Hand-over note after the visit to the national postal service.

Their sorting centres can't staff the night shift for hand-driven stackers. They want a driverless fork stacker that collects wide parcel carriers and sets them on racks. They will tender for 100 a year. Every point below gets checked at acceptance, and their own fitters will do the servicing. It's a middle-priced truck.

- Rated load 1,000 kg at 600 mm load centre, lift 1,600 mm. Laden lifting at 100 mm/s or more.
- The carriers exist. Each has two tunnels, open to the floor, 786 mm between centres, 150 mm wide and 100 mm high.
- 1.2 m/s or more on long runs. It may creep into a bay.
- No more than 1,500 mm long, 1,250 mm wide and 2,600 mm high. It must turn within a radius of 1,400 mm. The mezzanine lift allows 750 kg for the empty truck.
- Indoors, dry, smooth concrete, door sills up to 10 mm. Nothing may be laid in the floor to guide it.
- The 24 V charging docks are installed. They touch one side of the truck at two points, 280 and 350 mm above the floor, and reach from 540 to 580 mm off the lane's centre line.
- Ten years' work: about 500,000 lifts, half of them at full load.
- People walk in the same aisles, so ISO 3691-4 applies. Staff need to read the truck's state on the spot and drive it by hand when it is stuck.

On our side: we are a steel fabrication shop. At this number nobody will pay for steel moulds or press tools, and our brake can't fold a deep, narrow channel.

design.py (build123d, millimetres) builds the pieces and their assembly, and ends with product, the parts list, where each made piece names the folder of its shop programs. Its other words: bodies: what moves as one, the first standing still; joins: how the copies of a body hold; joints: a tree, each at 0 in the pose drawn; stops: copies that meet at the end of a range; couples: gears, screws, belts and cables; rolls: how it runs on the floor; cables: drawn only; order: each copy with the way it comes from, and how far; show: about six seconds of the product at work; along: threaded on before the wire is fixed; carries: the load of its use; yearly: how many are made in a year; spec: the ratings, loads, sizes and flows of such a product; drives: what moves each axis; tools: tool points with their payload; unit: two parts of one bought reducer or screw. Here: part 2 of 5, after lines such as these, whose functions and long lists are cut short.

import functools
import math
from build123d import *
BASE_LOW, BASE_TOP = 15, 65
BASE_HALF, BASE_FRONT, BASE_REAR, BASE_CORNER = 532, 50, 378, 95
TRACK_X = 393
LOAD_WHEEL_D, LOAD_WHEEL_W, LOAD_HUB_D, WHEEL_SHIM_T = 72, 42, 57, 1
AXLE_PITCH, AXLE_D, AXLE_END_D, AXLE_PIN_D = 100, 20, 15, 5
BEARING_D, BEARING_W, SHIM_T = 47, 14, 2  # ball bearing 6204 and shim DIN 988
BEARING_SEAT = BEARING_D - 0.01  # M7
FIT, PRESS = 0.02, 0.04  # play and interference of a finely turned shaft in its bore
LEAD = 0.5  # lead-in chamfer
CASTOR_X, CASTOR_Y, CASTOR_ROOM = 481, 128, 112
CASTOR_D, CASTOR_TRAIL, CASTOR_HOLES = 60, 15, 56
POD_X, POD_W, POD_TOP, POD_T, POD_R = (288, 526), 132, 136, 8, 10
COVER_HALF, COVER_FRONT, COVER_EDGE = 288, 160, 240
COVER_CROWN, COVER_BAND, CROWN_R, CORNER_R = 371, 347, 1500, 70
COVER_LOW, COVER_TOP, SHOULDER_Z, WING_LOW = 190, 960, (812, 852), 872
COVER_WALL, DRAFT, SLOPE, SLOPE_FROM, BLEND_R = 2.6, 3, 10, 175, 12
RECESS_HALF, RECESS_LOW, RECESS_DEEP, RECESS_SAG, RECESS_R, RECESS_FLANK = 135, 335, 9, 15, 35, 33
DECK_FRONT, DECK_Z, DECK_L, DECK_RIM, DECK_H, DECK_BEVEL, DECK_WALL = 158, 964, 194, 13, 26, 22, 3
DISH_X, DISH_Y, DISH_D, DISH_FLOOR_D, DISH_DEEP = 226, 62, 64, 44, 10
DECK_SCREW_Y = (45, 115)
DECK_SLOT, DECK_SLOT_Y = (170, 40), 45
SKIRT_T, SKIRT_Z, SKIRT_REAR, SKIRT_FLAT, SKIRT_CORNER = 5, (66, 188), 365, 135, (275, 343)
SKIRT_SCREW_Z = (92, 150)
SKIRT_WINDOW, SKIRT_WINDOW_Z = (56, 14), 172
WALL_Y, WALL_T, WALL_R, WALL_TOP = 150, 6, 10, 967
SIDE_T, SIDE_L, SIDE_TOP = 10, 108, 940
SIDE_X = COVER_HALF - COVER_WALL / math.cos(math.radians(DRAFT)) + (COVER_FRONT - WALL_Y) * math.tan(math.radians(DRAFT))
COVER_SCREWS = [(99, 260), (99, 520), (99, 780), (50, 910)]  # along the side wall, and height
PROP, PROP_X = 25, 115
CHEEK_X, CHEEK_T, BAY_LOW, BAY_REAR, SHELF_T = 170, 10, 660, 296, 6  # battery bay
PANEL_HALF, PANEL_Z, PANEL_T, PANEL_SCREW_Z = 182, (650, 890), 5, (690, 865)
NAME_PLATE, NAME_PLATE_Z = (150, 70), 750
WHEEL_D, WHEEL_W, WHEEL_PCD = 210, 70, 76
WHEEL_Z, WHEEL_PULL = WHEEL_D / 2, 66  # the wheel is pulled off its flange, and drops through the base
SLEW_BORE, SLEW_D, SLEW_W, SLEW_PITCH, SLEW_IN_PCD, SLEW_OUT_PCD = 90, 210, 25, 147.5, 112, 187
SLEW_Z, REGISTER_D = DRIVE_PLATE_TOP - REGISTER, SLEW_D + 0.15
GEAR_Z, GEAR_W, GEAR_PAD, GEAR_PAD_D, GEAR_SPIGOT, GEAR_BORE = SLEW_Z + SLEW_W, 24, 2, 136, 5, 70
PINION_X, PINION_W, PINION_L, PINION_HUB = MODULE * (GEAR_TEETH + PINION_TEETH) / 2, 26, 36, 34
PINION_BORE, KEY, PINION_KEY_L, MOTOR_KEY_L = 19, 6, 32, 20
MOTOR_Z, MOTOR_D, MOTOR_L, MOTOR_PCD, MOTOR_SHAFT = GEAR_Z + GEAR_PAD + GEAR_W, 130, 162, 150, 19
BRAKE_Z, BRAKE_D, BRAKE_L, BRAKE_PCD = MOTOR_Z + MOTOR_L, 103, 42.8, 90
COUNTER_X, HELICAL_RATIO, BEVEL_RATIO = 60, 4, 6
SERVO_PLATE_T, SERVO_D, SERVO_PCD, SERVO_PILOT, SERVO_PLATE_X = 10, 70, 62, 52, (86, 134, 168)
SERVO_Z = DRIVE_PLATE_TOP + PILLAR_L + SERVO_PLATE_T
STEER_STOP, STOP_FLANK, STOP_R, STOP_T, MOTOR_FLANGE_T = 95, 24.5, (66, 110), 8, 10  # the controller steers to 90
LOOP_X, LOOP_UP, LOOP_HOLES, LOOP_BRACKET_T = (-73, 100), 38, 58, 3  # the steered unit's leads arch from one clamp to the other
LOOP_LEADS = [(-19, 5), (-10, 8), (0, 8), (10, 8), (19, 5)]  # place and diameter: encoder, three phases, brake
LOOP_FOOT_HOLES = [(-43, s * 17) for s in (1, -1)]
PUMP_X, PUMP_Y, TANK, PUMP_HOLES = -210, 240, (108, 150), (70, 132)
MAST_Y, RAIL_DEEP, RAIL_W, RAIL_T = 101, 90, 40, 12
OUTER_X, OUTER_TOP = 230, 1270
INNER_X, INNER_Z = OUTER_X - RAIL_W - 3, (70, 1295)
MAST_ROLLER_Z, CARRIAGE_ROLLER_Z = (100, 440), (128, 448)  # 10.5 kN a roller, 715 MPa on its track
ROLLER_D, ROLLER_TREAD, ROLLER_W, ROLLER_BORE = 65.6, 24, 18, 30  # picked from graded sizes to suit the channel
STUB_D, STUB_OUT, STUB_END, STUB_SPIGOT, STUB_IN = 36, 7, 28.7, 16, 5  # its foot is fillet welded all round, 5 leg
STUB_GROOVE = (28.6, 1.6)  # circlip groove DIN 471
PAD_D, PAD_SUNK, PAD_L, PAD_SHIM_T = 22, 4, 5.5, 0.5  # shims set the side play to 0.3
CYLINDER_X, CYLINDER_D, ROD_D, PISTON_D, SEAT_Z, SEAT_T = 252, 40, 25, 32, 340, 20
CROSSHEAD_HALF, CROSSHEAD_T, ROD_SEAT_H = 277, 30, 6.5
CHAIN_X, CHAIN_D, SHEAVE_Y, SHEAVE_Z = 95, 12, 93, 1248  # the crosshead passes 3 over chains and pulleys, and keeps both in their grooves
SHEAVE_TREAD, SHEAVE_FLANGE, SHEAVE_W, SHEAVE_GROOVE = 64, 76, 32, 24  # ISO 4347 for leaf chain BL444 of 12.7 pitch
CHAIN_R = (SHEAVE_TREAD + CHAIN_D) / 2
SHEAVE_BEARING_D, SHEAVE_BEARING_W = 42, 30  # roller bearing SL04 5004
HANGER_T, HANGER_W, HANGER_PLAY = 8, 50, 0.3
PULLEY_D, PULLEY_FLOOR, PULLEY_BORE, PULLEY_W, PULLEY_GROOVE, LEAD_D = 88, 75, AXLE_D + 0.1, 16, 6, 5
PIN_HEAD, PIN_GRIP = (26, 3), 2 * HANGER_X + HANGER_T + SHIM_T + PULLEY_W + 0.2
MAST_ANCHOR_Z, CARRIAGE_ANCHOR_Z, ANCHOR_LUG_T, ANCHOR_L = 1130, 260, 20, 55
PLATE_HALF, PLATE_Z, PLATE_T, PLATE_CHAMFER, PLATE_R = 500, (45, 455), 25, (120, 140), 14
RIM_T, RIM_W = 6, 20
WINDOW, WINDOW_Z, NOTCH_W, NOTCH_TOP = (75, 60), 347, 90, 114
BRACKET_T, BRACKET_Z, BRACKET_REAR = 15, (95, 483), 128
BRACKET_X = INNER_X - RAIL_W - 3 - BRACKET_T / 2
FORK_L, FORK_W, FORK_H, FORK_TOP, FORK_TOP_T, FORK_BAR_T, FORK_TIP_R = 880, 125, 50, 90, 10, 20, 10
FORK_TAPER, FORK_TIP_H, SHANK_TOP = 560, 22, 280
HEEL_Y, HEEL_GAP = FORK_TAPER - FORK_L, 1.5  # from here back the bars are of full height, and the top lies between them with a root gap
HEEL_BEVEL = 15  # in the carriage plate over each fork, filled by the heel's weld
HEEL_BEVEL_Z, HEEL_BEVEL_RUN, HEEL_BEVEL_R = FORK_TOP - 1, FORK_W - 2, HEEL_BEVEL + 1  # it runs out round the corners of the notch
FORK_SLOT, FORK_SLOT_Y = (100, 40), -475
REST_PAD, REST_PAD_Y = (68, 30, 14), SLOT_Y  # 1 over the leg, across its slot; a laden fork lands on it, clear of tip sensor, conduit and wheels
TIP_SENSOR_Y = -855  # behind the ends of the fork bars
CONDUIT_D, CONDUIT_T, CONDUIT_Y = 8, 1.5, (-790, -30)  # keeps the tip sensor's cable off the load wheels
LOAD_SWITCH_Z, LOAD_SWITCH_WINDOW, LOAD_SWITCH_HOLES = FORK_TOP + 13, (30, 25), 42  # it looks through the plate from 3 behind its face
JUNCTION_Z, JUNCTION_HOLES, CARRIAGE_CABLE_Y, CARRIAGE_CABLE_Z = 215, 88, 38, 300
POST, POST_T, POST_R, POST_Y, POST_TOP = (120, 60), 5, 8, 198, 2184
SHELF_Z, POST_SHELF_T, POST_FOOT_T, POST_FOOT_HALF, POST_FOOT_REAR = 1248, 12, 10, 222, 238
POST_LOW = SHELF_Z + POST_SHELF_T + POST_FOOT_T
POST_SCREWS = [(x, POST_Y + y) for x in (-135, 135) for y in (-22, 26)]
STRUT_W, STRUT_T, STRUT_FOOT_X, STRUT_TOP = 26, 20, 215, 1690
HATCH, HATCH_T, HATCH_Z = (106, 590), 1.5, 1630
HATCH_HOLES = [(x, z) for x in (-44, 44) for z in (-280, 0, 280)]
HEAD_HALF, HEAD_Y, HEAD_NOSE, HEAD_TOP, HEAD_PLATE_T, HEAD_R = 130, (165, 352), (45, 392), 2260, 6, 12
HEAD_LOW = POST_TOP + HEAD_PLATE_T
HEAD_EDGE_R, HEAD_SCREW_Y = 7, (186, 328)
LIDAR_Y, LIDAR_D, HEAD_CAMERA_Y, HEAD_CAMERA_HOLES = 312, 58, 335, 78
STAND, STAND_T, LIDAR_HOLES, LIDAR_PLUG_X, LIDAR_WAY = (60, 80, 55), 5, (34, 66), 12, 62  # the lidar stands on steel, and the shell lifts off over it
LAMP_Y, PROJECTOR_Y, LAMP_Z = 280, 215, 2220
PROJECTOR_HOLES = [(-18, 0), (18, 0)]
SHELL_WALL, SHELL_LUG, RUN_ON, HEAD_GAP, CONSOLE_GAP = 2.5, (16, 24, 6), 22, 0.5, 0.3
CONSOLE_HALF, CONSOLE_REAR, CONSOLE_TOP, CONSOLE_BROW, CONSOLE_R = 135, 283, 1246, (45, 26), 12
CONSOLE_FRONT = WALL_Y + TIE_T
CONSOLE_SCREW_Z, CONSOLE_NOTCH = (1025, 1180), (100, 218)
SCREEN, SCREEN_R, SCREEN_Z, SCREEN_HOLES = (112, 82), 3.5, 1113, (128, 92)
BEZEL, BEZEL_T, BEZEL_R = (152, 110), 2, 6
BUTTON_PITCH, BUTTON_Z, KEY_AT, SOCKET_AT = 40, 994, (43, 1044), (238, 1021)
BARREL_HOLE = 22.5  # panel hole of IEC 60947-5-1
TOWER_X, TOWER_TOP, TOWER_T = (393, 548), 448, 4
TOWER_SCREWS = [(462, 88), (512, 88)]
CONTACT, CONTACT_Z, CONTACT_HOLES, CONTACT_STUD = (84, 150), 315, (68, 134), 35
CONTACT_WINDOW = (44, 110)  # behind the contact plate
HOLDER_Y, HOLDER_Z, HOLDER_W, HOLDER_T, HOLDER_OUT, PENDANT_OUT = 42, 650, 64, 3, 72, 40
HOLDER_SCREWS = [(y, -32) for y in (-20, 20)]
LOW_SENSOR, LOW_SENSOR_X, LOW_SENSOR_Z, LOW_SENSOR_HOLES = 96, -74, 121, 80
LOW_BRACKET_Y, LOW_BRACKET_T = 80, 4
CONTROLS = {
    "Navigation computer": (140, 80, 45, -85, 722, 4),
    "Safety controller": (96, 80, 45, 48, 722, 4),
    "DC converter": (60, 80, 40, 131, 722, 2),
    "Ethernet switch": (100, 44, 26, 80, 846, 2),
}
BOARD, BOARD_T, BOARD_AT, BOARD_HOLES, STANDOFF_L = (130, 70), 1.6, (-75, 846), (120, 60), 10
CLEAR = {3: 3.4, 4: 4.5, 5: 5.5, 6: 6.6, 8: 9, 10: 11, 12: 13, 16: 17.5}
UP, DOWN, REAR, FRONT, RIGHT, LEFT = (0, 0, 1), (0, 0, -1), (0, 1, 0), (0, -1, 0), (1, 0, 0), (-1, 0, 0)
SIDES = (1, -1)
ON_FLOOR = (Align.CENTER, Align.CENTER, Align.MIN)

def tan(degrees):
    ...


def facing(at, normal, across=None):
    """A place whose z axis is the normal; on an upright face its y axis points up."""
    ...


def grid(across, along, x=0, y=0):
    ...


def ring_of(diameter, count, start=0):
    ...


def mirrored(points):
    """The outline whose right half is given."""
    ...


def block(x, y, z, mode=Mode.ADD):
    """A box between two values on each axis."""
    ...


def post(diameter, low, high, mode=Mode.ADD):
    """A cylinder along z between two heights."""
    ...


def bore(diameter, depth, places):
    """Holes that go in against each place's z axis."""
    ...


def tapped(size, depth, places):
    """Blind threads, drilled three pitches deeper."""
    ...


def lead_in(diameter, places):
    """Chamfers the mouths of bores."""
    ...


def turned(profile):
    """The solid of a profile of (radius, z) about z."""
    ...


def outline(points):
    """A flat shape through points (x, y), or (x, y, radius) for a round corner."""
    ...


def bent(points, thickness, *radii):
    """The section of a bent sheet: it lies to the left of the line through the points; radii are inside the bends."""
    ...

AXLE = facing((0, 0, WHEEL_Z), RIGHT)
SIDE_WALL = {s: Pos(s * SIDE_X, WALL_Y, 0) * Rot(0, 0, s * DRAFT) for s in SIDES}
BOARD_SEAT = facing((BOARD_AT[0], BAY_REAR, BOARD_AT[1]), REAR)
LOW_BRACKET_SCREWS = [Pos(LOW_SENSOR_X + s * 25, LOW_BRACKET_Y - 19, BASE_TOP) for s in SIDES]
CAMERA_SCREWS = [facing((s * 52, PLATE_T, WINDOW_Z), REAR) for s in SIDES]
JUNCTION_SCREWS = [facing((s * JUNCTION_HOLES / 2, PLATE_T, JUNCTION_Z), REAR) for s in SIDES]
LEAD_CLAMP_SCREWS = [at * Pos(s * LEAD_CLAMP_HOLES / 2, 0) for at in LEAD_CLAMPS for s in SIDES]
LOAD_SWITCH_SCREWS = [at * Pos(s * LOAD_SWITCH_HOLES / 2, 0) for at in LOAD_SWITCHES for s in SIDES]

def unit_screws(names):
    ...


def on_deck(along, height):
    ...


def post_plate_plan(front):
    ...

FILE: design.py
def sheave_profiles():
    """The outside, and the bearing's seat from its mouth to its lip."""
    tread, flange, half, seat, lip = SHEAVE_TREAD / 2, SHEAVE_FLANGE / 2, SHEAVE_W / 2, (SHEAVE_BEARING_D - PRESS) / 2, 0.5 - SHEAVE_BEARING_W / 2
    rim = [(flange, half), (flange, SHEAVE_GROOVE / 2), (tread, SHEAVE_GROOVE / 2)]
    return rim + [(r, -z) for r, z in reversed(rim)], [(seat + LEAD, half), (seat, half - LEAD), (seat, lip), (seat - 2.5, lip), (seat - 2.5, -half)]


def make_sheave():
    outside, seat = sheave_profiles()
    with BuildPart() as sheave:
        add(turned([*outside, *seat[::-1]]))
    return sheave.part


def sheave_pin_profile():
    """The length under the head is pressed into the outer hanger."""
    r, tight, head, end = (AXLE_D - FIT) / 2, (AXLE_D + PRESS) / 2, PIN_HEAD[0] / 2, PIN_GRIP + 4
    return [(r - 1, end), (r, end - 1), (r, HANGER_T), (tight, HANGER_T - 0.5), (tight, 0), (head, 0), (head, -PIN_HEAD[1])]


def make_sheave_pin():
    profile = sheave_pin_profile()
    with BuildPart() as pin:
        add(turned([(0, profile[0][1]), *profile, (0, -PIN_HEAD[1])]))
        add(tube(AXLE_D + 2, 19, PIN_GRIP, PIN_GRIP + 1.3), mode=Mode.SUBTRACT)  # circlip groove DIN 471
    return pin.part


def make_cable_pulley():
    with BuildPart() as pulley:
        post(PULLEY_D, -PULLEY_W / 2, PULLEY_W / 2)
        add(tube(PULLEY_D + 2, PULLEY_FLOOR, -PULLEY_GROOVE / 2, PULLEY_GROOVE / 2), mode=Mode.SUBTRACT)
        post(PULLEY_BORE, -PULLEY_W / 2, PULLEY_W / 2, Mode.SUBTRACT)
        lead_in(PULLEY_BORE, [(0, 0, PULLEY_W / 2)])
    return pulley.part


def roller_stub_profile():
    r, foot, spigot = (ROLLER_BORE - FIT) / 2, STUB_D / 2, STUB_SPIGOT / 2 - 0.05
    return [(r - LEAD, STUB_END), (r, STUB_END - LEAD), (r, STUB_OUT), (foot, STUB_OUT), (foot, 0), (spigot, 0), (spigot, -STUB_IN)]


def make_roller_stub():
    groove = STUB_OUT + ROLLER_W
    with BuildPart() as stub:
        add(turned([(0, STUB_END), *roller_stub_profile(), (0, -STUB_IN)]))
        add(tube(STUB_D, STUB_GROOVE[0], groove, groove + STUB_GROOVE[1]), mode=Mode.SUBTRACT)
        bore(PAD_D, PAD_SUNK, [(0, 0, STUB_END)])
        lead_in(PAD_D, [(0, 0, STUB_END)])
    return stub.part


def make_thrust_pad():
    """Runs on the channel's bare, greased web; its M6 hole holds grease, and takes the screw that jacks it out."""
    with BuildPart() as pad:
        post(PAD_D + PRESS, 0, PAD_L)
        chamfer(pad.edges().filter_by(GeomType.CIRCLE), LEAD)
        bore(6, PAD_L, [(0, 0, PAD_L)])
    return pad.part


# ---------------------------------------------------------------- carriage


def carriage_corners():
    return [(PLATE_HALF, PLATE_Z[0]), (PLATE_HALF, PLATE_Z[1] - PLATE_CHAMFER[1]), (PLATE_HALF - PLATE_CHAMFER[0], PLATE_Z[1])]


def carriage_face():
    with BuildSketch() as face:
        add(outline([(x, z, PLATE_R) if z > PLATE_Z[0] else (x, z) for x, z in mirrored(carriage_corners())]))
        with Locations((0, WINDOW_Z)):
            RectangleRounded(*WINDOW, 6, mode=Mode.SUBTRACT)
        RectangleRounded(NOTCH_W, 2 * NOTCH_TOP, 8, mode=Mode.SUBTRACT)
        with Locations(*[(s * TRACK_X, 0) for s in SIDES]):
            Rectangle(FORK_W, 2 * FORK_TOP, mode=Mode.SUBTRACT)
            RectangleRounded(LOAD_SWITCH_WINDOW[0], 2 * (FORK_TOP + LOAD_SWITCH_WINDOW[1]), 3, mode=Mode.SUBTRACT)
    return face.sketch


def make_carriage_plate():
    with BuildPart() as plate:
        with BuildSketch(Plane.XZ):
            add(carriage_face())
        extrude(amount=-PLATE_T)
        with BuildSketch(Plane.XZ):
            with Locations(*[(s * TRACK_X, HEEL_BEVEL_Z) for s in SIDES]):
                SlotCenterToCenter(HEEL_BEVEL_RUN, 2 * HEEL_BEVEL_R)
        extrude(amount=-HEEL_BEVEL, taper=45, mode=Mode.SUBTRACT)
        tapped(5, 11, CAMERA_SCREWS + JUNCTION_SCREWS + LEAD_CLAMP_SCREWS)
        tapped(4, 10, LOAD_SWITCH_SCREWS)
    return plate.part


def make_carriage_rim():
    with BuildPart() as rim:
        with BuildSketch(Plane.XZ.offset(-PLATE_T)):
            add(bent(mirrored(carriage_corners()), RIM_T, PLATE_R - RIM_T))
        extrude(amount=-RIM_W)
    return rim.part


def make_roller_bracket():
    low, high = BRACKET_Z
    under_rim, past_rim = PLATE_Z[1] - RIM_T, PLATE_T + RIM_W + 2
    with BuildPart() as bracket:
        with BuildSketch(Plane.YZ):
            add(outline([(PLATE_T, low), (BRACKET_REAR, low, 10), (BRACKET_REAR, high, 10), (past_rim + 25, high), (past_rim, under_rim), (PLATE_T, under_rim)]))
            with Locations(*[(MAST_Y, z) for z in CARRIAGE_ROLLER_Z]):
                Circle(STUB_SPIGOT / 2, mode=Mode.SUBTRACT)
            with Locations((PLATE_T, CARRIAGE_CABLE_Z)):
                SlotOverall(62, 22, mode=Mode.SUBTRACT)
        extrude(amount=BRACKET_T / 2, both=True)
    return bracket.part


def make_carriage_anchor_lug():
    with BuildPart() as lug:
        block((-20, BRACKET_X - BRACKET_T / 2 - CHAIN_X), (PLATE_T - SHEAVE_Y + CHAIN_R, 19), (-ANCHOR_LUG_T / 2, ANCHOR_LUG_T / 2))
        bore(CLEAR[12], ANCHOR_LUG_T, [(0, 0, ANCHOR_LUG_T / 2)])
    return lug.part


def make_fork_top():
    half = FORK_W / 2
    with BuildPart() as top:
        with BuildSketch(Plane.XY.offset(FORK_TOP)):
            add(outline([(half, HEEL_Y), (-half, HEEL_Y), (-half, -FORK_L, FORK_TIP_R), (half, -FORK_L, FORK_TIP_R)]))
            with Locations((0, HEEL_Y)):
                Rectangle(FORK_W - 2 * (FORK_BAR_T + HEEL_GAP), PLATE_T - HEEL_Y, align=(Align.CENTER, Align.MIN))
            with Locations((0, FORK_SLOT_Y)):
                SlotOverall(*FORK_SLOT, rotation=90, mode=Mode.SUBTRACT)
        extrude(amount=-FORK_TOP_T)
        bore(4, FORK_TOP_T, [(s * 18, TIP_SENSOR_Y, FORK_TOP) for s in SIDES])
    return top.part


def make_fork_bar():
    """The fork's flank; the heel's weld holds it directly, and its shank rises behind the carriage plate."""
    top, low, back, tip = FORK_TOP - FORK_TOP_T, FORK_TOP - FORK_H, PLATE_T + RIM_W, FORK_TIP_R - FORK_L
    with BuildPart() as bar:
        with BuildSketch(Plane.YZ):
            add(outline([(back, low, 10), (back, SHANK_TOP - 30), (back - 12, SHANK_TOP), (PLATE_T, SHANK_TOP), (PLATE_T, FORK_TOP), (HEEL_Y, FORK_TOP), (HEEL_Y, top), (tip, top), (tip, FORK_TOP - FORK_TIP_H, 6), (HEEL_Y, low)]))
        extrude(amount=FORK_BAR_T / 2, both=True)
    return bar.part


def make_rest_pad():
    with BuildPart() as pad:
        Box(*REST_PAD, align=ON_FLOOR)
    return pad.part


def make_fork_conduit():
    with BuildPart() as conduit:
        with BuildSketch(Plane.XZ.offset(-CONDUIT_Y[1])):
            Circle(CONDUIT_D / 2)
            Circle(CONDUIT_D / 2 - CONDUIT_T, mode=Mode.SUBTRACT)
        extrude(amount=CONDUIT_Y[1] - CONDUIT_Y[0])
    return conduit.part


# ---------------------------------------------------------------- post, head and screen housing


def make_post_foot():
    with BuildPart() as foot:
        with BuildSketch(Plane.XY.offset(POST_LOW)):
            add(post_plate_plan(CONSOLE_FRONT + 1))
            with Locations(*POST_SCREWS):
                Circle(CLEAR[8] / 2, mode=Mode.SUBTRACT)
        extrude(amount=-POST_FOOT_T)
    return foot.part


def make_post():
    with BuildPart() as column:
        with BuildSketch(Plane.XY.offset(POST_LOW)):
            RectangleRounded(*POST, POST_R)
            RectangleRounded(POST[0] - 2 * POST_T, POST[1] - 2 * POST_T, POST_R - POST_T, mode=Mode.SUBTRACT)
        extrude(amount=POST_TOP - POST_LOW)
        bore(5, POST_T, [facing((x, -POST[1] / 2, HATCH_Z + z), FRONT) for x, z in HATCH_HOLES])
        bore(25, POST_T, [facing((0, -POST[1] / 2, HATCH_Z + z), FRONT) for z in (-200, 200)])  # for drawing cables in
    return column.part


def make_post_hatch():
    with BuildPart() as hatch:
        with BuildSketch():
            RectangleRounded(*HATCH, 5)
            with Locations(*HATCH_HOLES):
                Circle(CLEAR[5] / 2, mode=Mode.SUBTRACT)
        extrude(amount=HATCH_T)
    return hatch.part


def make_strut():
    """Solid flat bar: the saw can't cut a tube at so flat an angle."""
    x, shoe = POST[0] / 2, POST_LOW + 30
    rise = (STRUT_TOP - shoe) / (STRUT_FOOT_X - 8 - x)
    wide = STRUT_W * math.hypot(1, rise) / rise
    with BuildPart() as strut:
        with BuildSketch(Plane.XZ):
            add(outline([(STRUT_FOOT_X, POST_LOW), (STRUT_FOOT_X, shoe), (STRUT_FOOT_X - 8, shoe), (x + 4, STRUT_TOP - 4 * rise), (x, STRUT_TOP - 4 * rise), (x, STRUT_TOP - wide * rise), (STRUT_FOOT_X - 8 - wide, shoe), (STRUT_FOOT_X - 8 - wide, POST_LOW)]))
        extrude(amount=STRUT_T / 2, both=True)
    return strut.part


def head_plan(inset):
    out, nose, radius = HEAD_HALF - inset, HEAD_NOSE[0] - inset, HEAD_R - inset
    half = [(out, HEAD_Y[0] + inset, radius), (out, HEAD_Y[1] - inset, radius), (nose, HEAD_Y[1] - inset, HEAD_R + inset), (nose, HEAD_NOSE[1] - inset, radius)]
    return outline(half + [(-x, y, r) for x, y, r in reversed(half)])


def make_head_plate():
    with BuildPart() as plate:
        with BuildSketch(Plane.XY.offset(POST_TOP)):
            add(head_plan(0))
            with Locations((0, POST_Y)):
                SlotOverall(96, 40, mode=Mode.SUBTRACT)
            with Locations(*[(s * HEAD_CAMERA_HOLES / 2, HEAD_CAMERA_Y) for s in SIDES]):
                Circle(CLEAR[5] / 2, mode=Mode.SUBTRACT)
            with Locations((0, HEAD_CAMERA_Y)):
                Circle(7, mode=Mode.SUBTRACT)
        extrude(amount=HEAD_PLATE_T)
    return plate.part


def make_lidar_stand():
    """A length of channel, back up."""
    with BuildPart() as stand:
        Box(*STAND, align=(Align.CENTER, Align.CENTER, Align.MAX))
        block((STAND_T - STAND[0] / 2, STAND[0] / 2 - STAND_T), (-STAND[1], STAND[1]), (-STAND[2], -STAND_T), Mode.SUBTRACT)
        bore(4, STAND_T, grid(*LIDAR_HOLES))
        bore(14, STAND_T, [(LIDAR_PLUG_X, 0)])
    return stand.part


SLANT = math.cos(math.radians(DRAFT)), math.sin(math.radians(DRAFT))


def head_side(side, y, z):
    return facing((side * (HEAD_HALF - (z - HEAD_LOW) * tan(DRAFT)), y, z), (side * SLANT[0], 0, SLANT[1]))


def console_side(side, y, z):
    return facing((side * (CONSOLE_HALF - (y - CONSOLE_FRONT) * tan(DRAFT)), y, z), (side * SLANT[0], SLANT[1], 0), (0, 0, -side))


LAMPS = [head_side(s, LAMP_Y, LAMP_Z) for s in SIDES]
PROJECTORS = [head_side(s, PROJECTOR_Y, LAMP_Z) for s in SIDES]
PROJECTORS += [facing((0, HEAD_NOSE[1] - (LAMP_Z - HEAD_LOW) * tan(DRAFT), LAMP_Z), (0, *SLANT))]
PROJECTOR_SCREWS = [at * Pos(x, y) for at in PROJECTORS for x, y in PROJECTOR_HOLES]
SHELL_SCREW_UP = SHELL_LUG[1] / 2 * SLANT[0] + (SHELL_WALL + SHELL_LUG[2]) * SLANT[1]
HEAD_SCREWS = [head_side(s, y, HEAD_LOW + SHELL_SCREW_UP) for s in SIDES for y in HEAD_SCREW_Y]
CONSOLE_SCREWS = [console_side(s, CONSOLE_FRONT + SHELL_SCREW_UP, z) for s in SIDES for z in CONSOLE_SCREW_Z]


def make_shell_lug():
    with BuildPart() as lug:
        Box(*SHELL_LUG, align=(Align.CENTER, Align.CENTER, Align.MAX))
        bore(5, SHELL_LUG[2], [(0, 0, 0)])
    return lug.part


def head_body(inset, past=0):
    with BuildPart() as body:
        loft([Pos(0, 0, z) * head_plan(inset / SLANT[0] + (z - HEAD_LOW) * tan(DRAFT)) for z in (HEAD_LOW - past, HEAD_TOP - inset)], ruled=True)
        fillet(body.edges().group_by(Axis.Z)[-1], HEAD_EDGE_R - inset)
    return body.part


def make_head_shell():
    with BuildPart() as shell:
        add(head_body(0, -HEAD_GAP))
        add(head_body(SHELL_WALL, 5), mode=Mode.SUBTRACT)
        bore(BARREL_HOLE, SHELL_WALL + 1, [at * Pos(0, 0, 0.5) for at in LAMPS + PROJECTORS])
        bore(CLEAR[5], SHELL_WALL + 1, [at * Pos(0, 0, 0.5) for at in HEAD_SCREWS])
        bore(CLEAR[4], SHELL_WALL + 1, [at * Pos(0, 0, 0.5) for at in PROJECTOR_SCREWS])
        bore(LIDAR_WAY, SHELL_WALL, [(0, LIDAR_Y, HEAD_TOP)])
    return shell.part


SCREEN_SEAT = facing((0, CONSOLE_REAR - SHELL_WALL, SCREEN_Z), FRONT)
SCREEN_SCREWS = [facing((x, CONSOLE_REAR, z), REAR) for x, z in grid(*SCREEN_HOLES, 0, SCREEN_Z)]
BUTTONS = [facing(((k - 2.5) * BUTTON_PITCH, CONSOLE_REAR, BUTTON_Z), REAR) for k in range(6)]
KEY_SWITCH = facing((KEY_AT[0], CONSOLE_REAR, KEY_AT[1]), REAR)
PENDANT_SOCKET, SOUNDER = (console_side(s, *SOCKET_AT) for s in SIDES)


def console_foot(y):
    """The housing's lower edge follows the deck."""
    foot_y, foot_z = on_deck(0, DECK_H + 1)
    return foot_z - (y - foot_y) * tan(SLOPE)


def console_body(inset):
    """The screen housing as a solid that runs on at its open front and bottom."""
    front, low, brow = CONSOLE_FRONT - RUN_ON, console_foot(CONSOLE_REAR) - RUN_ON, CONSOLE_REAR - CONSOLE_BROW[0]
    top = [(y, CONSOLE_TOP - (y - CONSOLE_FRONT) * tan(DRAFT)) for y in (brow, front)]
    with BuildPart() as body:
        with BuildSketch(Plane.YZ):
            add(outline([(front, low - 8), (CONSOLE_REAR, low), (CONSOLE_REAR, CONSOLE_TOP - CONSOLE_BROW[1], 25), (*top[0], 25), top[1]]))
        extrude(amount=2 * CONSOLE_HALF, both=True)
        with BuildSketch():
            add(outline(mirrored([(CONSOLE_HALF - (y - CONSOLE_FRONT) * tan(DRAFT), y) for y in (0, BASE_REAR)])))
        extrude(amount=2 * CONSOLE_TOP, mode=Mode.INTERSECT)
        fillet([e for e in body.edges() if abs(e.center().X) > 1 and e.center().Y > front + 1 and e.center().Z > low + 1], CONSOLE_R)
        if inset:
            offset(amount=-inset)
    return body.part


def make_screen_housing():
    with BuildPart() as housing:
        add(console_body(0))
        add(console_body(SHELL_WALL), mode=Mode.SUBTRACT)
        with BuildSketch(Plane.YZ):
            foot = [(y, console_foot(min(y, CONSOLE_REAR - 8))) for y in (CONSOLE_FRONT + CONSOLE_GAP, CONSOLE_REAR - 8, BASE_REAR)]
            add(outline([*foot, (BASE_REAR, 2 * CONSOLE_TOP), (CONSOLE_FRONT + CONSOLE_GAP, 2 * CONSOLE_TOP)]))
        extrude(amount=2 * CONSOLE_HALF, both=True, mode=Mode.INTERSECT)
        with BuildSketch(Plane(SCREEN_SEAT)):
            RectangleRounded(*SCREEN, SCREEN_R)
        extrude(amount=-SHELL_WALL, mode=Mode.SUBTRACT)
        bore(BARREL_HOLE, SHELL_WALL + 1, [at * Pos(0, 0, 0.5) for at in (*BUTTONS, KEY_SWITCH, PENDANT_SOCKET, SOUNDER)])
        bore(CLEAR[5], SHELL_WALL + 1, [at * Pos(0, 0, 0.5) for at in CONSOLE_SCREWS])
        bore(CLEAR[4], SHELL_WALL, SCREEN_SCREWS)
        block((-CONSOLE_NOTCH[0] / 2, CONSOLE_NOTCH[0] / 2), (CONSOLE_FRONT, CONSOLE_NOTCH[1]), (CONSOLE_TOP - 10, CONSOLE_TOP), Mode.SUBTRACT)
    return housing.part


def make_screen_bezel():
    with BuildPart() as bezel:
        with BuildSketch():
            RectangleRounded(*BEZEL, BEZEL_R)
            RectangleRounded(*SCREEN, SCREEN_R, mode=Mode.SUBTRACT)
            with Locations(*grid(*SCREEN_HOLES)):
                Circle(CLEAR[4] / 2, mode=Mode.SUBTRACT)
        extrude(amount=BEZEL_T)
    return bezel.part


# ---------------------------------------------------------------- covers


def cover_plan(crown, inset, front, half=COVER_HALF):
    """The body's outline from above: drafted flanks, round corners and a crowned back."""
    x = half - inset / math.cos(math.radians(DRAFT)) + (COVER_FRONT - front) * tan(DRAFT)
    with BuildSketch() as plan:
        add(outline(mirrored([(x, front), (x - 300 * tan(DRAFT), front + 300)])))
        with Locations((0, crown - CROWN_R)):
            Circle(CROWN_R - inset, mode=Mode.INTERSECT)
        fillet(plan.vertices().group_by(Axis.Y)[-1], CORNER_R - inset)
    return plan.sketch


def recess_outline(grow, high):
    half, low = RECESS_HALF + grow, RECESS_LOW - grow
    with BuildSketch() as shape:
        with BuildLine():
            Polyline((half, low + RECESS_SAG), (half, high), (-half, high), (-half, low + RECESS_SAG))
            ThreePointArc((-half, low + RECESS_SAG), (0, low), (half, low + RECESS_SAG))
        make_face()
        fillet(shape.vertices().group_by(Axis.Y)[0], RECESS_R + grow)
    return shape.sketch


def is_ridge(solid, edge):
    """Whether two faces meet there in an outside corner."""
    one, other = (face.normal_at(edge @ 0.5) for face in solid.faces() if any(edge.is_same(e) for e in face.edges()))
    return one.get_angle(other) > 5 and not solid.is_inside(edge @ 0.5 + (one - other).normalized() / 2)


def cover_body(inset, past=0):
    """The cover as a solid, its skin moved in by inset and its open edges run on by past."""
    lean = math.atan2(COVER_CROWN - COVER_BAND, SHOULDER_Z[1] - SHOULDER_Z[0])
    drop, floor = inset * math.tan(lean / 2), COVER_CROWN - RECESS_DEEP
    rows = [(COVER_LOW - past, COVER_CROWN), (SHOULDER_Z[0] - drop, COVER_CROWN), (SHOULDER_Z[1] - drop, COVER_BAND), (COVER_TOP + past, COVER_BAND)]
    with BuildPart() as recess:
        loft([Plane.XZ.offset(-floor - y) * recess_outline((y + inset / math.cos(math.radians(RECESS_FLANK))) / tan(RECESS_FLANK), COVER_TOP) for y in (-14, 12)], ruled=True)
        with Locations((0, floor - CROWN_R)):
            post(2 * (CROWN_R - inset), 0, 2 * COVER_TOP, Mode.SUBTRACT)
    with BuildPart() as body:
        loft([Pos(0, 0, z) * cover_plan(crown, inset, COVER_FRONT - past) for z, crown in rows], ruled=True)
        add(recess.part, mode=Mode.SUBTRACT)
        back = [e for e in body.edges() if e.center().Y > COVER_EDGE - 40 and RECESS_LOW - 20 < e.center().Z < SHOULDER_Z[0] + 20]
        fillet([e for e in back if is_ridge(body.part, e)], BLEND_R - inset)
    return body.part


def cover_top(y):
    return COVER_TOP - (y - SLOPE_FROM) * tan(SLOPE)


COVER_SCREW_SEATS = [SIDE_WALL[s] * facing((s * COVER_WALL, y, z), (s, 0, 0)) for s in SIDES for y, z in COVER_SCREWS]


def make_cover():
    with BuildPart() as cover:
        add(cover_body(0))
        add(cover_body(COVER_WALL, 5), mode=Mode.SUBTRACT)
        with BuildSketch(Plane.YZ):
            add(outline([(0, 0), (COVER_EDGE, 0), (COVER_EDGE, WING_LOW), (0, WING_LOW)]))
            add(outline([(0, cover_top(0)), (BASE_REAR, cover_top(BASE_REAR)), (BASE_REAR, cover_top(0))]))
        extrude(amount=COVER_HALF + 10, both=True, mode=Mode.SUBTRACT)
        bore(CLEAR[6], COVER_WALL + 2, [at * Pos(0, 0, 1) for at in COVER_SCREW_SEATS])
    return cover.part


def deck_body(inset, past=0):
    """The deck as a solid, with a dish for each emergency button."""
    lean = math.atan2(DECK_BEVEL, DECK_H - DECK_RIM)
    knee, top = DECK_RIM - inset * math.tan((lean - math.radians(DRAFT)) / 2), DECK_H - inset
    rows = [
        (-past, inset - past * tan(DRAFT)),
        (knee, inset + knee * tan(DRAFT)),
        (top, DECK_RIM * tan(DRAFT) + DECK_BEVEL + inset * math.tan(math.pi / 4 - lean / 2)),
    ]
    with BuildPart() as body:
        loft([Pos(0, -COVER_FRONT, z) * cover_plan(COVER_FRONT + DECK_L, step, COVER_FRONT + inset + z * tan(DRAFT), COVER_HALF + 1) for z, step in rows], ruled=True)
        fillet([e for e in body.edges() if all(v.Y < inset + 2 for v in e.vertices()) and max(v.Z for v in e.vertices()) > knee - 0.1 and abs(e.center().Z - knee) > 0.1], 5 - inset)
        with Locations(*[(s * DISH_X, DISH_Y, top - DISH_DEEP) for s in SIDES]):
            Cone(DISH_FLOOR_D / 2 + 0.41 * inset, DISH_D / 2 + 0.41 * inset + 2, DISH_DEEP + 2, align=ON_FLOOR, mode=Mode.SUBTRACT)
    return body.part


DECK_SCREWS = [(s * CHEEK_X, y) for s in SIDES for y in DECK_SCREW_Y]


def make_deck():
    with BuildPart() as deck:
        add(deck_body(0))
        add(deck_body(DECK_WALL, 5), mode=Mode.SUBTRACT)
        with BuildSketch():
            with Locations(*[(s * DISH_X, DISH_Y) for s in SIDES]):
                Circle(BARREL_HOLE / 2)
            with Locations(*DECK_SCREWS):
                Circle(CLEAR[6] / 2)
            with Locations((0, DECK_SLOT_Y)):
                SlotOverall(*DECK_SLOT)
        extrude(amount=DECK_H, mode=Mode.SUBTRACT)
    return deck.part


SKIRT_SCREWS = [facing((s * PROP_X, SKIRT_REAR, z), REAR) for s in SIDES for z in SKIRT_SCREW_Z]
SKIRT_FRONT = WALL_Y + SIDE_L + 1


def make_skirt():
    half = [(SIDE_X - SIDE_L * tan(DRAFT), SKIRT_FRONT), SKIRT_CORNER, (SKIRT_FLAT, SKIRT_REAR)]
    with BuildPart() as skirt:
        with BuildSketch(Plane.XY.offset(SKIRT_Z[0])):
            add(bent(mirrored(half), SKIRT_T, 60, 100, 100, 60))
        extrude(amount=SKIRT_Z[1] - SKIRT_Z[0])
        bore(CLEAR[8], SKIRT_T, SKIRT_SCREWS)
        with BuildSketch(Plane.XZ.offset(-SKIRT_REAR)):
            with Locations((0, SKIRT_WINDOW_Z)):
                SlotOverall(*SKIRT_WINDOW)
        extrude(amount=SKIRT_T, mode=Mode.SUBTRACT)
        for s in SIDES:
            with Locations(SIDE_WALL[s]):
                block((-15, 15), (SIDE_L, SIDE_L + 16), (BASE_TOP, BASE_TOP + 18), Mode.SUBTRACT)  # scanner cable
    return skirt.part


TOWER_SCREW_SEATS = [facing((x, CASTOR_Y + s * (POD_W / 2 + TOWER_T), z), (0, s, 0)) for s in SIDES for x, z in TOWER_SCREWS]
CONTACT_SEAT = facing((TOWER_X[1], CASTOR_Y, CONTACT_Z), RIGHT)

def make_tower():
    front, rear = (CASTOR_Y + s * (POD_W / 2 + TOWER_T) for s in (-1, 1))
    inner, outer = TOWER_X
    with BuildPart() as tower:
        with BuildSketch(Plane.XY.offset(BASE_TOP + 2)):
            add(bent([(inner, front), (outer, front), (outer, rear)], TOWER_T, TOWER_T))
        extrude(amount=TOWER_TOP - TOWER_T - BASE_TOP - 2)
        fillet(tower.edges().group_by(Axis.X)[0].group_by(Axis.Z)[-1], TOWER_T + 1)
        bore(CLEAR[5], TOWER_T, TOWER_SCREW_SEATS[2:])
        bore(4, TOWER_T, [CONTACT_SEAT * Pos(x, y) for x, y in grid(*CONTACT_HOLES)])
        with BuildSketch(Plane(CONTACT_SEAT)):
            RectangleRounded(*CONTACT_WINDOW, 8)
        extrude(amount=-TOWER_T, mode=Mode.SUBTRACT)
    return tower.part


def make_tower_back():
    """Welded on: the brake can't close so deep a channel."""
    rear = CASTOR_Y + POD_W / 2
    with BuildPart() as back:
        block((TOWER_X[0], TOWER_X[1] - TOWER_T), (rear, rear + TOWER_T), (BASE_TOP + 2, TOWER_TOP - TOWER_T))
        fillet(back.edges().group_by(Axis.X)[0].group_by(Axis.Z)[-1], TOWER_T + 1)
        bore(CLEAR[5], TOWER_T, TOWER_SCREW_SEATS[:2])
    return back.part


def make_tower_cap():
    inner, outer = TOWER_X[0] - TOWER_T, TOWER_X[1] - 1
    with BuildPart() as cap:
        with BuildSketch(Plane.XZ.offset(-CASTOR_Y)):
            add(bent([(outer, TOWER_TOP), (inner, TOWER_TOP), (inner, POD_TOP + 1)], TOWER_T, TOWER_T))
        extrude(amount=POD_W / 2 + TOWER_T - 1, both=True)
    return cap.part


def make_pendant_holder():
    with BuildPart() as holder:
        with BuildSketch(Plane.XZ):
            add(bent([(HOLDER_OUT, 0), (0, 0), (0, -44)], HOLDER_T, HOLDER_T))
        extrude(amount=HOLDER_W / 2, both=True)
        with BuildSketch():
            with Locations((PENDANT_OUT, 0)):
                RectangleRounded(38, 42, 9)
        extrude(amount=-HOLDER_T, mode=Mode.SUBTRACT)
        bore(CLEAR[5], HOLDER_T, [facing((HOLDER_T, y, z), RIGHT) for y, z in HOLDER_SCREWS])
    return holder.part


LOW_SENSOR_SEAT = facing((LOW_SENSOR_X, LOW_BRACKET_Y, LOW_SENSOR_Z), FRONT)


def make_sensor_bracket():
    back = LOW_BRACKET_Y + LOW_BRACKET_T
    with BuildPart() as bracket:
        with BuildSketch(Plane.YZ.offset(LOW_SENSOR_X)):
            add(bent([(BASE_FRONT + 3, BASE_TOP), (back, BASE_TOP), (back, LOW_SENSOR_Z + LOW_SENSOR / 2)], LOW_BRACKET_T, LOW_BRACKET_T))
        extrude(amount=LOW_SENSOR / 2, both=True)
        bore(CLEAR[5], LOW_BRACKET_T, [at * Pos(0, 0, LOW_BRACKET_T) for at in LOW_BRACKET_SCREWS])
        bore(4, LOW_BRACKET_T, [LOW_SENSOR_SEAT * Pos(x, y) for x, y in grid(LOW_SENSOR_HOLES, LOW_SENSOR_HOLES)])
    return bracket.part


def make_name_plate():
    with BuildPart() as plate:
        with BuildSketch():
            RectangleRounded(*NAME_PLATE, 4)
        extrude(amount=1)
    return plate.part


def make_electronics_plate():
    with BuildPart() as plate:
        with BuildSketch(Plane.XZ.offset(-BAY_REAR)):
            with Locations((0, sum(PANEL_Z) / 2)):
                RectangleRounded(2 * PANEL_HALF, PANEL_Z[1] - PANEL_Z[0], 8)
            with Locations(*[(s * CHEEK_X, z) for s in SIDES for z in PANEL_SCREW_Z]):
                Circle(CLEAR[6] / 2, mode=Mode.SUBTRACT)
        extrude(amount=-PANEL_T)
        bore(4, PANEL_T, unit_screws(CONTROLS))
        bore(4.2, PANEL_T, [BOARD_SEAT * Pos(x, y, PANEL_T) for x, y in grid(*BOARD_HOLES)])
    return plate.part


def make_io_board():
    with BuildPart() as board:
        with BuildSketch():
            Rectangle(*BOARD)
            with Locations(*grid(*BOARD_HOLES)):
                Circle(1.6, mode=Mode.SUBTRACT)
        extrude(amount=BOARD_T)
    return board.part


# ---------------------------------------------------------------- standard parts

CAP_HEAD = {3: (5.5, 2.5), 4: (7, 3), 5: (8.5, 4), 6: (10, 5), 8: (13, 6), 10: (16, 8), 16: (24, 14)}  # head, key
BUTTON_HEAD = {4: (7.6, 2.5), 5: (9.5, 3), 6: (10.5, 4), 8: (14, 5), 10: (17.5, 6)}


@functools.cache
def make_screw(standard, size, length):
    """ISO 4762 cap screw or ISO 7380 button screw."""
    r = size / 2
    if standard == "ISO4762":
        head, key = CAP_HEAD[size]
        high, crown = size, [(head / 2, 0.9 * size), (0.44 * head, size)]
    else:
        head, key = BUTTON_HEAD[size]
        high = 0.55 * size
        crown = [(head / 2, 0.15 * high), (0.45 * head, 0.42 * high), (0.36 * head, 0.8 * high), (0.2 * head + 0.5, high)]
    lead = min(0.12 * size, 0.6)
    with BuildPart() as screw:
        add(turned([(0, -length), (r - lead, -length), (r, lead - length), (r, 0), (head / 2, 0), *crown, (0, high)]))
        with BuildSketch(Plane.XY.offset(high)):
            RegularPolygon(key / 2, 6, major_radius=False)
        extrude(amount=-0.55 * high, mode=Mode.SUBTRACT)
    return screw.part


def make_set_screw():
    """ISO 4026 M3 x 4."""
    with BuildPart() as screw:
        add(turned([(0, -4), (1.15, -4), (1.5, -3.65), (1.5, 0), (0, 0)]))
        with BuildSketch():
            RegularPolygon(0.75, 6, major_radius=False)
        extrude(amount=-1.5, mode=Mode.SUBTRACT)
    return screw.part


def make_nut(size, flats, high):
    with BuildPart() as nut:
        with BuildSketch():
            RegularPolygon(flats / 2, 6, major_radius=False)
        extrude(amount=high)
        edge = min(0.06 * flats, high / 4)
        add(turned([(size / 2, 0), (flats / 2, 0), (0.58 * flats, edge), (0.58 * flats, high - edge), (flats / 2, high), (size / 2, high)]), mode=Mode.INTERSECT)
    return nut.part


def tube(outside, inside, low, high):
    """Rings, shims, sleeves and small bearings."""
    with BuildPart() as ring:
        post(outside, low, high)
        post(inside, low, high, Mode.SUBTRACT)
    return ring.part


def make_bearing_outer_ring():
    with BuildPart() as ring:
        add(tube(BEARING_D, 38.4, 0, BEARING_W))
        add(tube(38.4, 28.7, 0.3, BEARING_W - 0.3))
    return ring.part


def make_roller_ring(outer):
    with BuildPart() as ring:
        if outer:
            add(tube(ROLLER_D, 46.05, (ROLLER_W - ROLLER_TREAD) / 2, (ROLLER_W + ROLLER_TREAD) / 2))
            chamfer(ring.edges().filter_by(GeomType.CIRCLE).group_by(SortBy.RADIUS)[-1], 0.5)
        else:
            add(tube(46, ROLLER_BORE, 0, ROLLER_W))
    return ring.part


def make_circlip(groove, thick, lug, wide, gap):
    """DIN 471, seated in its groove."""
    inner, across = groove / 2, gap / 2 + 2
    with BuildPart() as clip:
        with BuildSketch() as flat:
            with Locations((0, 0.2 * wide)):
                Circle(inner + 0.8 * wide)
            with Locations((-across, -0.6 * inner), (across, -0.6 * inner)):
                Rectangle(4, inner + lug, align=(Align.CENTER, Align.MAX))
            Circle(inner + lug, mode=Mode.INTERSECT)
            Circle(inner, mode=Mode.SUBTRACT)
            Rectangle(gap, inner + 2 * lug, align=(Align.CENTER, Align.MAX), mode=Mode.SUBTRACT)
            fillet(flat.vertices(), 0.15 * wide)
            with Locations(*[(s * across, -math.sqrt((inner + lug - 2) ** 2 - across**2)) for s in SIDES]):
                Circle(1, mode=Mode.SUBTRACT)
        extrude(amount=thick)
    return clip.part


def make_spring_pin():
    with BuildPart() as pin:
        add(tube(AXLE_PIN_D, AXLE_PIN_D - 2, -40, 0))
        block((-0.3, 0.3), (-AXLE_PIN_D, 0), (-40, 0), Mode.SUBTRACT)
    return pin.part


def make_dowel(diameter, length):
    """ISO 8734; it stands on its lead."""
    r, lead = diameter / 2, diameter / 5
    with BuildPart() as dowel:
        post(diameter, lead, length)
        fillet(dowel.edges().sort_by(Axis.Z)[-1], 0.08 * diameter)
        Cone(r - lead * tan(15), r, lead, align=ON_FLOOR)
    return dowel.part


def make_rod_seat(upper):
    """Spherical washer and its seat, DIN 6319 C and D; both faces are drawn as one cone."""
    cone = [(6, 2.4), (9.5, 4.2)]
    with BuildPart() as ring:
        add(turned([*cone, (10.5, 4.8), (10.5, ROD_SEAT_H), (5.25, ROD_SEAT_H), (5.25, 2.4)] if upper else [*cone, (10.5, 4.2), (10.5, 0), (6, 0)]))
    return ring.part


def make_key(length, edge=0.3):
    """DIN 6885 A, along x, its floor on z = 0."""
    with BuildPart() as key:
        with BuildSketch():
            SlotOverall(length, KEY)
        extrude(amount=KEY)
        if edge:
            chamfer(key.faces().sort_by(Axis.Z)[0].edges() + key.faces().sort_by(Axis.Z)[-1].edges(), edge)
    return key.part


# ---------------------------------------------------------------- bought running gear


def make_load_wheel_hub():
    half, seat = LOAD_WHEEL_W / 2, LOAD_WHEEL_W / 2 - BEARING_W
    with BuildPart() as hub:
        add(tube(LOAD_HUB_D, BEARING_SEAT, -half, half))
        add(tube(BEARING_D, BEARING_D - 6, -seat, seat))
    return hub.part


def make_tyre(diameter, inside, width):
    with BuildPart() as tyre:
        add(tube(diameter, inside, -width / 2, width / 2))
        chamfer(tyre.edges().filter_by(GeomType.CIRCLE).group_by(SortBy.RADIUS)[-1], width / 20)
    return tyre.part


def make_castor_plate():
    """Hangs from z = 0."""
    with BuildPart() as plate:
        with BuildSketch():
            RectangleRounded(76, 76, 10)
        extrude(amount=-10)
        post(56, -22, -10)
        bore(30.1, 14, [facing((0, 0, -22), DOWN)])
        bore(8, 10, grid(CASTOR_HOLES, CASTOR_HOLES))
    return plate.part


def make_castor_fork():
    """King pin, spring cartridge and fork, from the floor up."""
    crown = POD_TOP - POD_T - 22
    with BuildPart() as fork:
        post(30, crown, crown + 13)
        post(56, crown - 8, crown)
        post(38, CASTOR_D + 10, crown - 8)
        with BuildSketch(Plane.YZ):
            add(outline([(-22, CASTOR_D + 10), (-22, CASTOR_D), (CASTOR_TRAIL - 8, 18, 8), (CASTOR_TRAIL + 12, 18, 8), (CASTOR_TRAIL + 12, CASTOR_D), (22, CASTOR_D + 10)]))
        extrude(amount=23, both=True)
        block((-18.3, 18.3), (-30, 50), (0, CASTOR_D + 3), Mode.SUBTRACT)
        with Locations(facing((0, CASTOR_TRAIL, CASTOR_D / 2), RIGHT)):
            post(12, -23, 23)
    return fork.part


def make_slewing_ring(outer):
    p, v, mid = SLEW_PITCH / 2 + (0.25 if outer else -0.25), 7, SLEW_W / 2
    rim = SLEW_D / 2 if outer else SLEW_BORE / 2
    with BuildPart() as ring:
        add(turned([(rim, 0), (rim, SLEW_W), (p, SLEW_W), (p, mid + v), (p + v + (0 if outer else 0.3), mid), (p, mid - v), (p, 0)]))
        if outer:
            with Locations(*[(x, y, SLEW_W) for x, y in ring_of(SLEW_OUT_PCD, 12, 15)]):
                CounterBoreHole(CLEAR[8] / 2, 7, 8.6)
        else:
            bore(CLEAR[8], SLEW_W, [(x, y, SLEW_W) for x, y in ring_of(SLEW_IN_PCD, 12)])
    return ring.part


MESH_Z, INPUT_KEY_Z, BRAKE_KEY_Z = (222, 240), 266, BRAKE_Z + 10
TAPER_X, COUNTER_BEARING_Z, SHAFT_END_Z = (0, 73), (174, 206), 252
MOTOR_KEYS = [facing((MOTOR_SHAFT / 2 - 3.5, 0, z - MOTOR_Z), RIGHT, UP) for z in (INPUT_KEY_Z, BRAKE_KEY_Z)]


def make_gearbox_housing():
    with BuildPart() as housing:
        with Locations(AXLE):
            add(turned([(0, -8), (40, -8), (40, 38), (70, 38), (70, 84), (58, 96), (0, 96)]))
        block((38, 84), (-30, 30), (WHEEL_Z + 45, 215))
        with BuildSketch(Plane.XY.offset(213)):
            Circle(45)
            with Locations((COUNTER_X, 0)):
                Circle(54)
        extrude(amount=37)
        post(GEAR_PAD_D, 247, SLEW_Z)
        post(SLEW_BORE - 0.03, SLEW_Z, SLEW_Z + 6)
        with Locations(AXLE):
            add(turned([(0, -8), (31, -8), (31, 17.25), (26, 17.25), (26, 41), (64, 41), (64, 73), (31, 73), (31, 90.25), (0, 90.25)]), mode=Mode.SUBTRACT)
        with Locations((COUNTER_X, 0)):
            post(35, WHEEL_Z + 55, 220, Mode.SUBTRACT)
            post(100, 219, 243, Mode.SUBTRACT)
        post(38, 219, 264, Mode.SUBTRACT)
        post(55, 264, SLEW_Z + 6, Mode.SUBTRACT)
        bore(8, 17, [(x, y, SLEW_Z) for x, y in ring_of(SLEW_IN_PCD, 12)])
    return housing.part


def make_gearbox_input():
    """Helical pinion, held in its bearing, with a keyed socket that the motor's shaft lifts out of; the gearbox's teeth are drawn as their pitch faces."""
    with BuildPart() as pinion:
        post(2 * COUNTER_X / (1 + HELICAL_RATIO) - 0.2, MESH_Z[0], MESH_Z[1] + 1)
        post(30, MESH_Z[1] + 1, SLEW_Z + 6)
        for low in (SLEW_Z - 16.1, SLEW_Z + 0.1):
            post(35, low, low + 3)
        post(MOTOR_SHAFT + FIT, SHAFT_END_Z - 1, SLEW_Z + 6, Mode.SUBTRACT)
        block((0, MOTOR_SHAFT / 2 + 2.8), (-KEY / 2, KEY / 2), (SHAFT_END_Z - 1, SLEW_Z + 6), Mode.SUBTRACT)
    return pinion.part


def make_gearbox_countershaft():
    wheel = COUNTER_X * HELICAL_RATIO / (1 + HELICAL_RATIO) - 0.1
    with BuildPart() as shaft:
        add(turned([(0, WHEEL_Z + 42), (7, WHEEL_Z + 42), (10, WHEEL_Z + 60), (8.5, WHEEL_Z + 60), (8.5, MESH_Z[0]), (wheel, MESH_Z[0]), (wheel, MESH_Z[1]), (0, MESH_Z[1])]))
    return shaft.part


def make_gearbox_output():
    """Wheel flange, shaft and crown wheel, along z."""
    with BuildPart() as shaft:
        add(turned([(0, -30), (22.48, -30), (22.48, -20), (50, -20), (50, -9), (17.5, -9), (17.5, 0), (15, 0), (15, 43), (60, 43), (60, 49.7), (42, 52.7), (42, 49), (15, 49), (15, 89), (0, 89)]))
        bore(10, 11, [(x, y, -9) for x, y in ring_of(WHEEL_PCD, 5)])
    return shaft.part


def make_drive_wheel_hub():
    half = WHEEL_W / 2
    with BuildPart() as hub:
        add(turned([(22.5, -20), (22.5, -30), (52, -30), (72, -half), (85, -half), (85, half), (76, half), (72, -14), (62, -20)]))
        bore(CLEAR[10], 20, [(x, y, -20) for x, y in ring_of(WHEEL_PCD, 5)])
    return hub.part


MOTOR_GLANDS = [Pos(LOOP_X[0], y, MOTOR_L - 5) for y, _ in LOOP_LEADS[1:4]]
BRAKE_HOLES = ring_of(BRAKE_PCD, 3)


def make_motor_case():
    with BuildPart() as case:
        post(MOTOR_D, 0, MOTOR_L)
        post(MOTOR_PCD + 16, 0, MOTOR_FLANGE_T)
        post(GEAR_BORE - 0.04, -4, 0)
        block((-84, -55), (-24, 24), (MOTOR_L - 60, MOTOR_L - 15))
        with Locations(*MOTOR_GLANDS):
            post(9.6, -10, 0)
        add(turned([(0, -4), (11, -4), (11, 3), (23.5, 3), (23.5, 17), (58, 17), (58, MOTOR_L - 18), (23.5, MOTOR_L - 18), (23.5, MOTOR_L - 4), (11, MOTOR_L - 4), (11, MOTOR_L), (0, MOTOR_L)]), mode=Mode.SUBTRACT)
        bore(CLEAR[8], MOTOR_FLANGE_T, [(x, y, MOTOR_FLANGE_T) for x, y in ring_of(MOTOR_PCD, 4, 45)])
        bore(5, 14, [(x, y, MOTOR_L) for x, y in BRAKE_HOLES])
    return case.part


def make_motor_rotor():
    r, end = MOTOR_SHAFT / 2, SHAFT_END_Z - MOTOR_Z
    with BuildPart() as rotor:
        add(turned([(0, end), (r, end), (r, 2), (10, 2), (10, 34), (36.3, 34), (36.3, 127), (10, 127), (10, MOTOR_L - 2), (r, MOTOR_L - 2), (r, MOTOR_L + 22), (5, MOTOR_L + 22), (5, MOTOR_L + 78), (0, MOTOR_L + 78)]))
        with Locations(*MOTOR_KEYS):
            add(make_key(MOTOR_KEY_L, 0), mode=Mode.SUBTRACT)
    return rotor.part


ENCODER_HOLES = [(0, -36), (0, 36)]
ENCODER_GLAND, BRAKE_GLAND = facing((-32, LOOP_LEADS[0][0], 11), LEFT), facing((-54, LOOP_LEADS[4][0], 28), LEFT)


def make_brake_body():
    """Coil body and armature plate on three sleeves; two screws turned into its open holes draw the armature off, for towing."""
    with BuildPart() as brake:
        post(BRAKE_D - 1, 7, 13)
        post(BRAKE_D, 13, BRAKE_L)
        with Locations(*BRAKE_HOLES):
            post(9, 0, 7)
        with Locations(BRAKE_GLAND):
            post(9, -10, 0)
        post(32, 0, BRAKE_L, Mode.SUBTRACT)
        bore(5.3, BRAKE_L, [(x, y, BRAKE_L) for x, y in BRAKE_HOLES])
        bore(6, BRAKE_L - 13, [(30, s * 30, BRAKE_L) for s in SIDES])
        bore(3, 8, [(x, y, BRAKE_L) for x, y in ENCODER_HOLES])
        bore(4, 8, [(x, y, BRAKE_L) for x, y in LOOP_FOOT_HOLES])
    return brake.part


def make_brake_disc():
    with BuildPart() as disc:
        post(78, 0, 7)
        post(30, 0, 20)
        post(MOTOR_SHAFT + FIT, 0, 20, Mode.SUBTRACT)
        block((0, MOTOR_SHAFT / 2 + 2.8), (-KEY / 2, KEY / 2), (0, 20), Mode.SUBTRACT)
    return disc.part


def make_encoder_body():
    """Its cap covers the shaft's end, but for a hole to the set screw."""
    with BuildPart() as encoder:
        post(58, 0, 28)
        post(26, 28, 39)
        with BuildSketch():
            SlotOverall(82, 14, rotation=90)
        extrude(amount=2)
        with Locations(ENCODER_GLAND):
            post(9, -14, 0)
        post(18.1, 0, 37, Mode.SUBTRACT)
        bore(4, 6, [HUB_SCREW * Pos(0, 0, 5)])
        bore(CLEAR[3], 2, [(x, y, 2) for x, y in ENCODER_HOLES])
    return encoder.part


HUB_SCREW = facing((9, 0, 32), RIGHT)


def make_encoder_hub():
    with BuildPart() as hub:
        add(tube(18, 10, 1, 36))
        bore(3, 6, [HUB_SCREW])
    return hub.part


SERVO_L = 195
PINION_Z = GEAR_Z + GEAR_PAD - SERVO_Z
PINION_KEY_SEAT = facing((PINION_BORE / 2 - 3.5, 0, PINION_Z + PINION_L / 2), RIGHT, UP)
SERVO_PLUGS = [facing((0, 42, z), REAR) for z in (110, 150)]  # motor with one encoder channel, and the second channel


def make_servo_case():
    with BuildPart() as case:
        post(SERVO_D, 0, 75)
        post(SERVO_PILOT, -4, 0)
        with BuildSketch(Plane.XY.offset(75)):
            RectangleRounded(60, 60, 8)
        extrude(amount=SERVO_L - 100)
        post(54, SERVO_L - 25, SERVO_L)
        with Locations(*SERVO_PLUGS):
            post(16, -13, 0)
        post(25.05, -4, 25, Mode.SUBTRACT)
        bore(5, 12, [facing((x, y, 0), DOWN) for x, y in ring_of(SERVO_PCD, 4, 45)])
    return case.part


def make_servo_shaft():
    with BuildPart() as shaft:
        post(PINION_BORE - FIT, PINION_Z + 0.5, 0)
        post(25, PINION_Z + PINION_L, 24.9)
        with Locations(PINION_KEY_SEAT):
            add(make_key(PINION_KEY_L, 0), mode=Mode.SUBTRACT)
        bore(5, 13, [facing((0, 0, PINION_Z + 0.5), DOWN)])
    return shaft.part


# ---------------------------------------------------------------- bought hydraulics and chain parts

BARREL_L, PISTON_AT, PISTON_L, ROD_TOP = OUTER_TOP - SEAT_Z, 20, 30, INNER_Z[1] - ROD_SEAT_H - SEAT_Z
TANK_FOOT_T, TANK_TOP, BLOCK_TOP, PUMP_TOP, BLOCK_HALF = 14, 161, 211, 349, 57
TANK_SCREWS = [facing((0, s * TANK[1] / 2, TANK_TOP - 8), (0, s, 0)) for s in SIDES]
TANK_FEET = [facing((x, y, 0), DOWN) for x, y in grid(*PUMP_HOLES)]
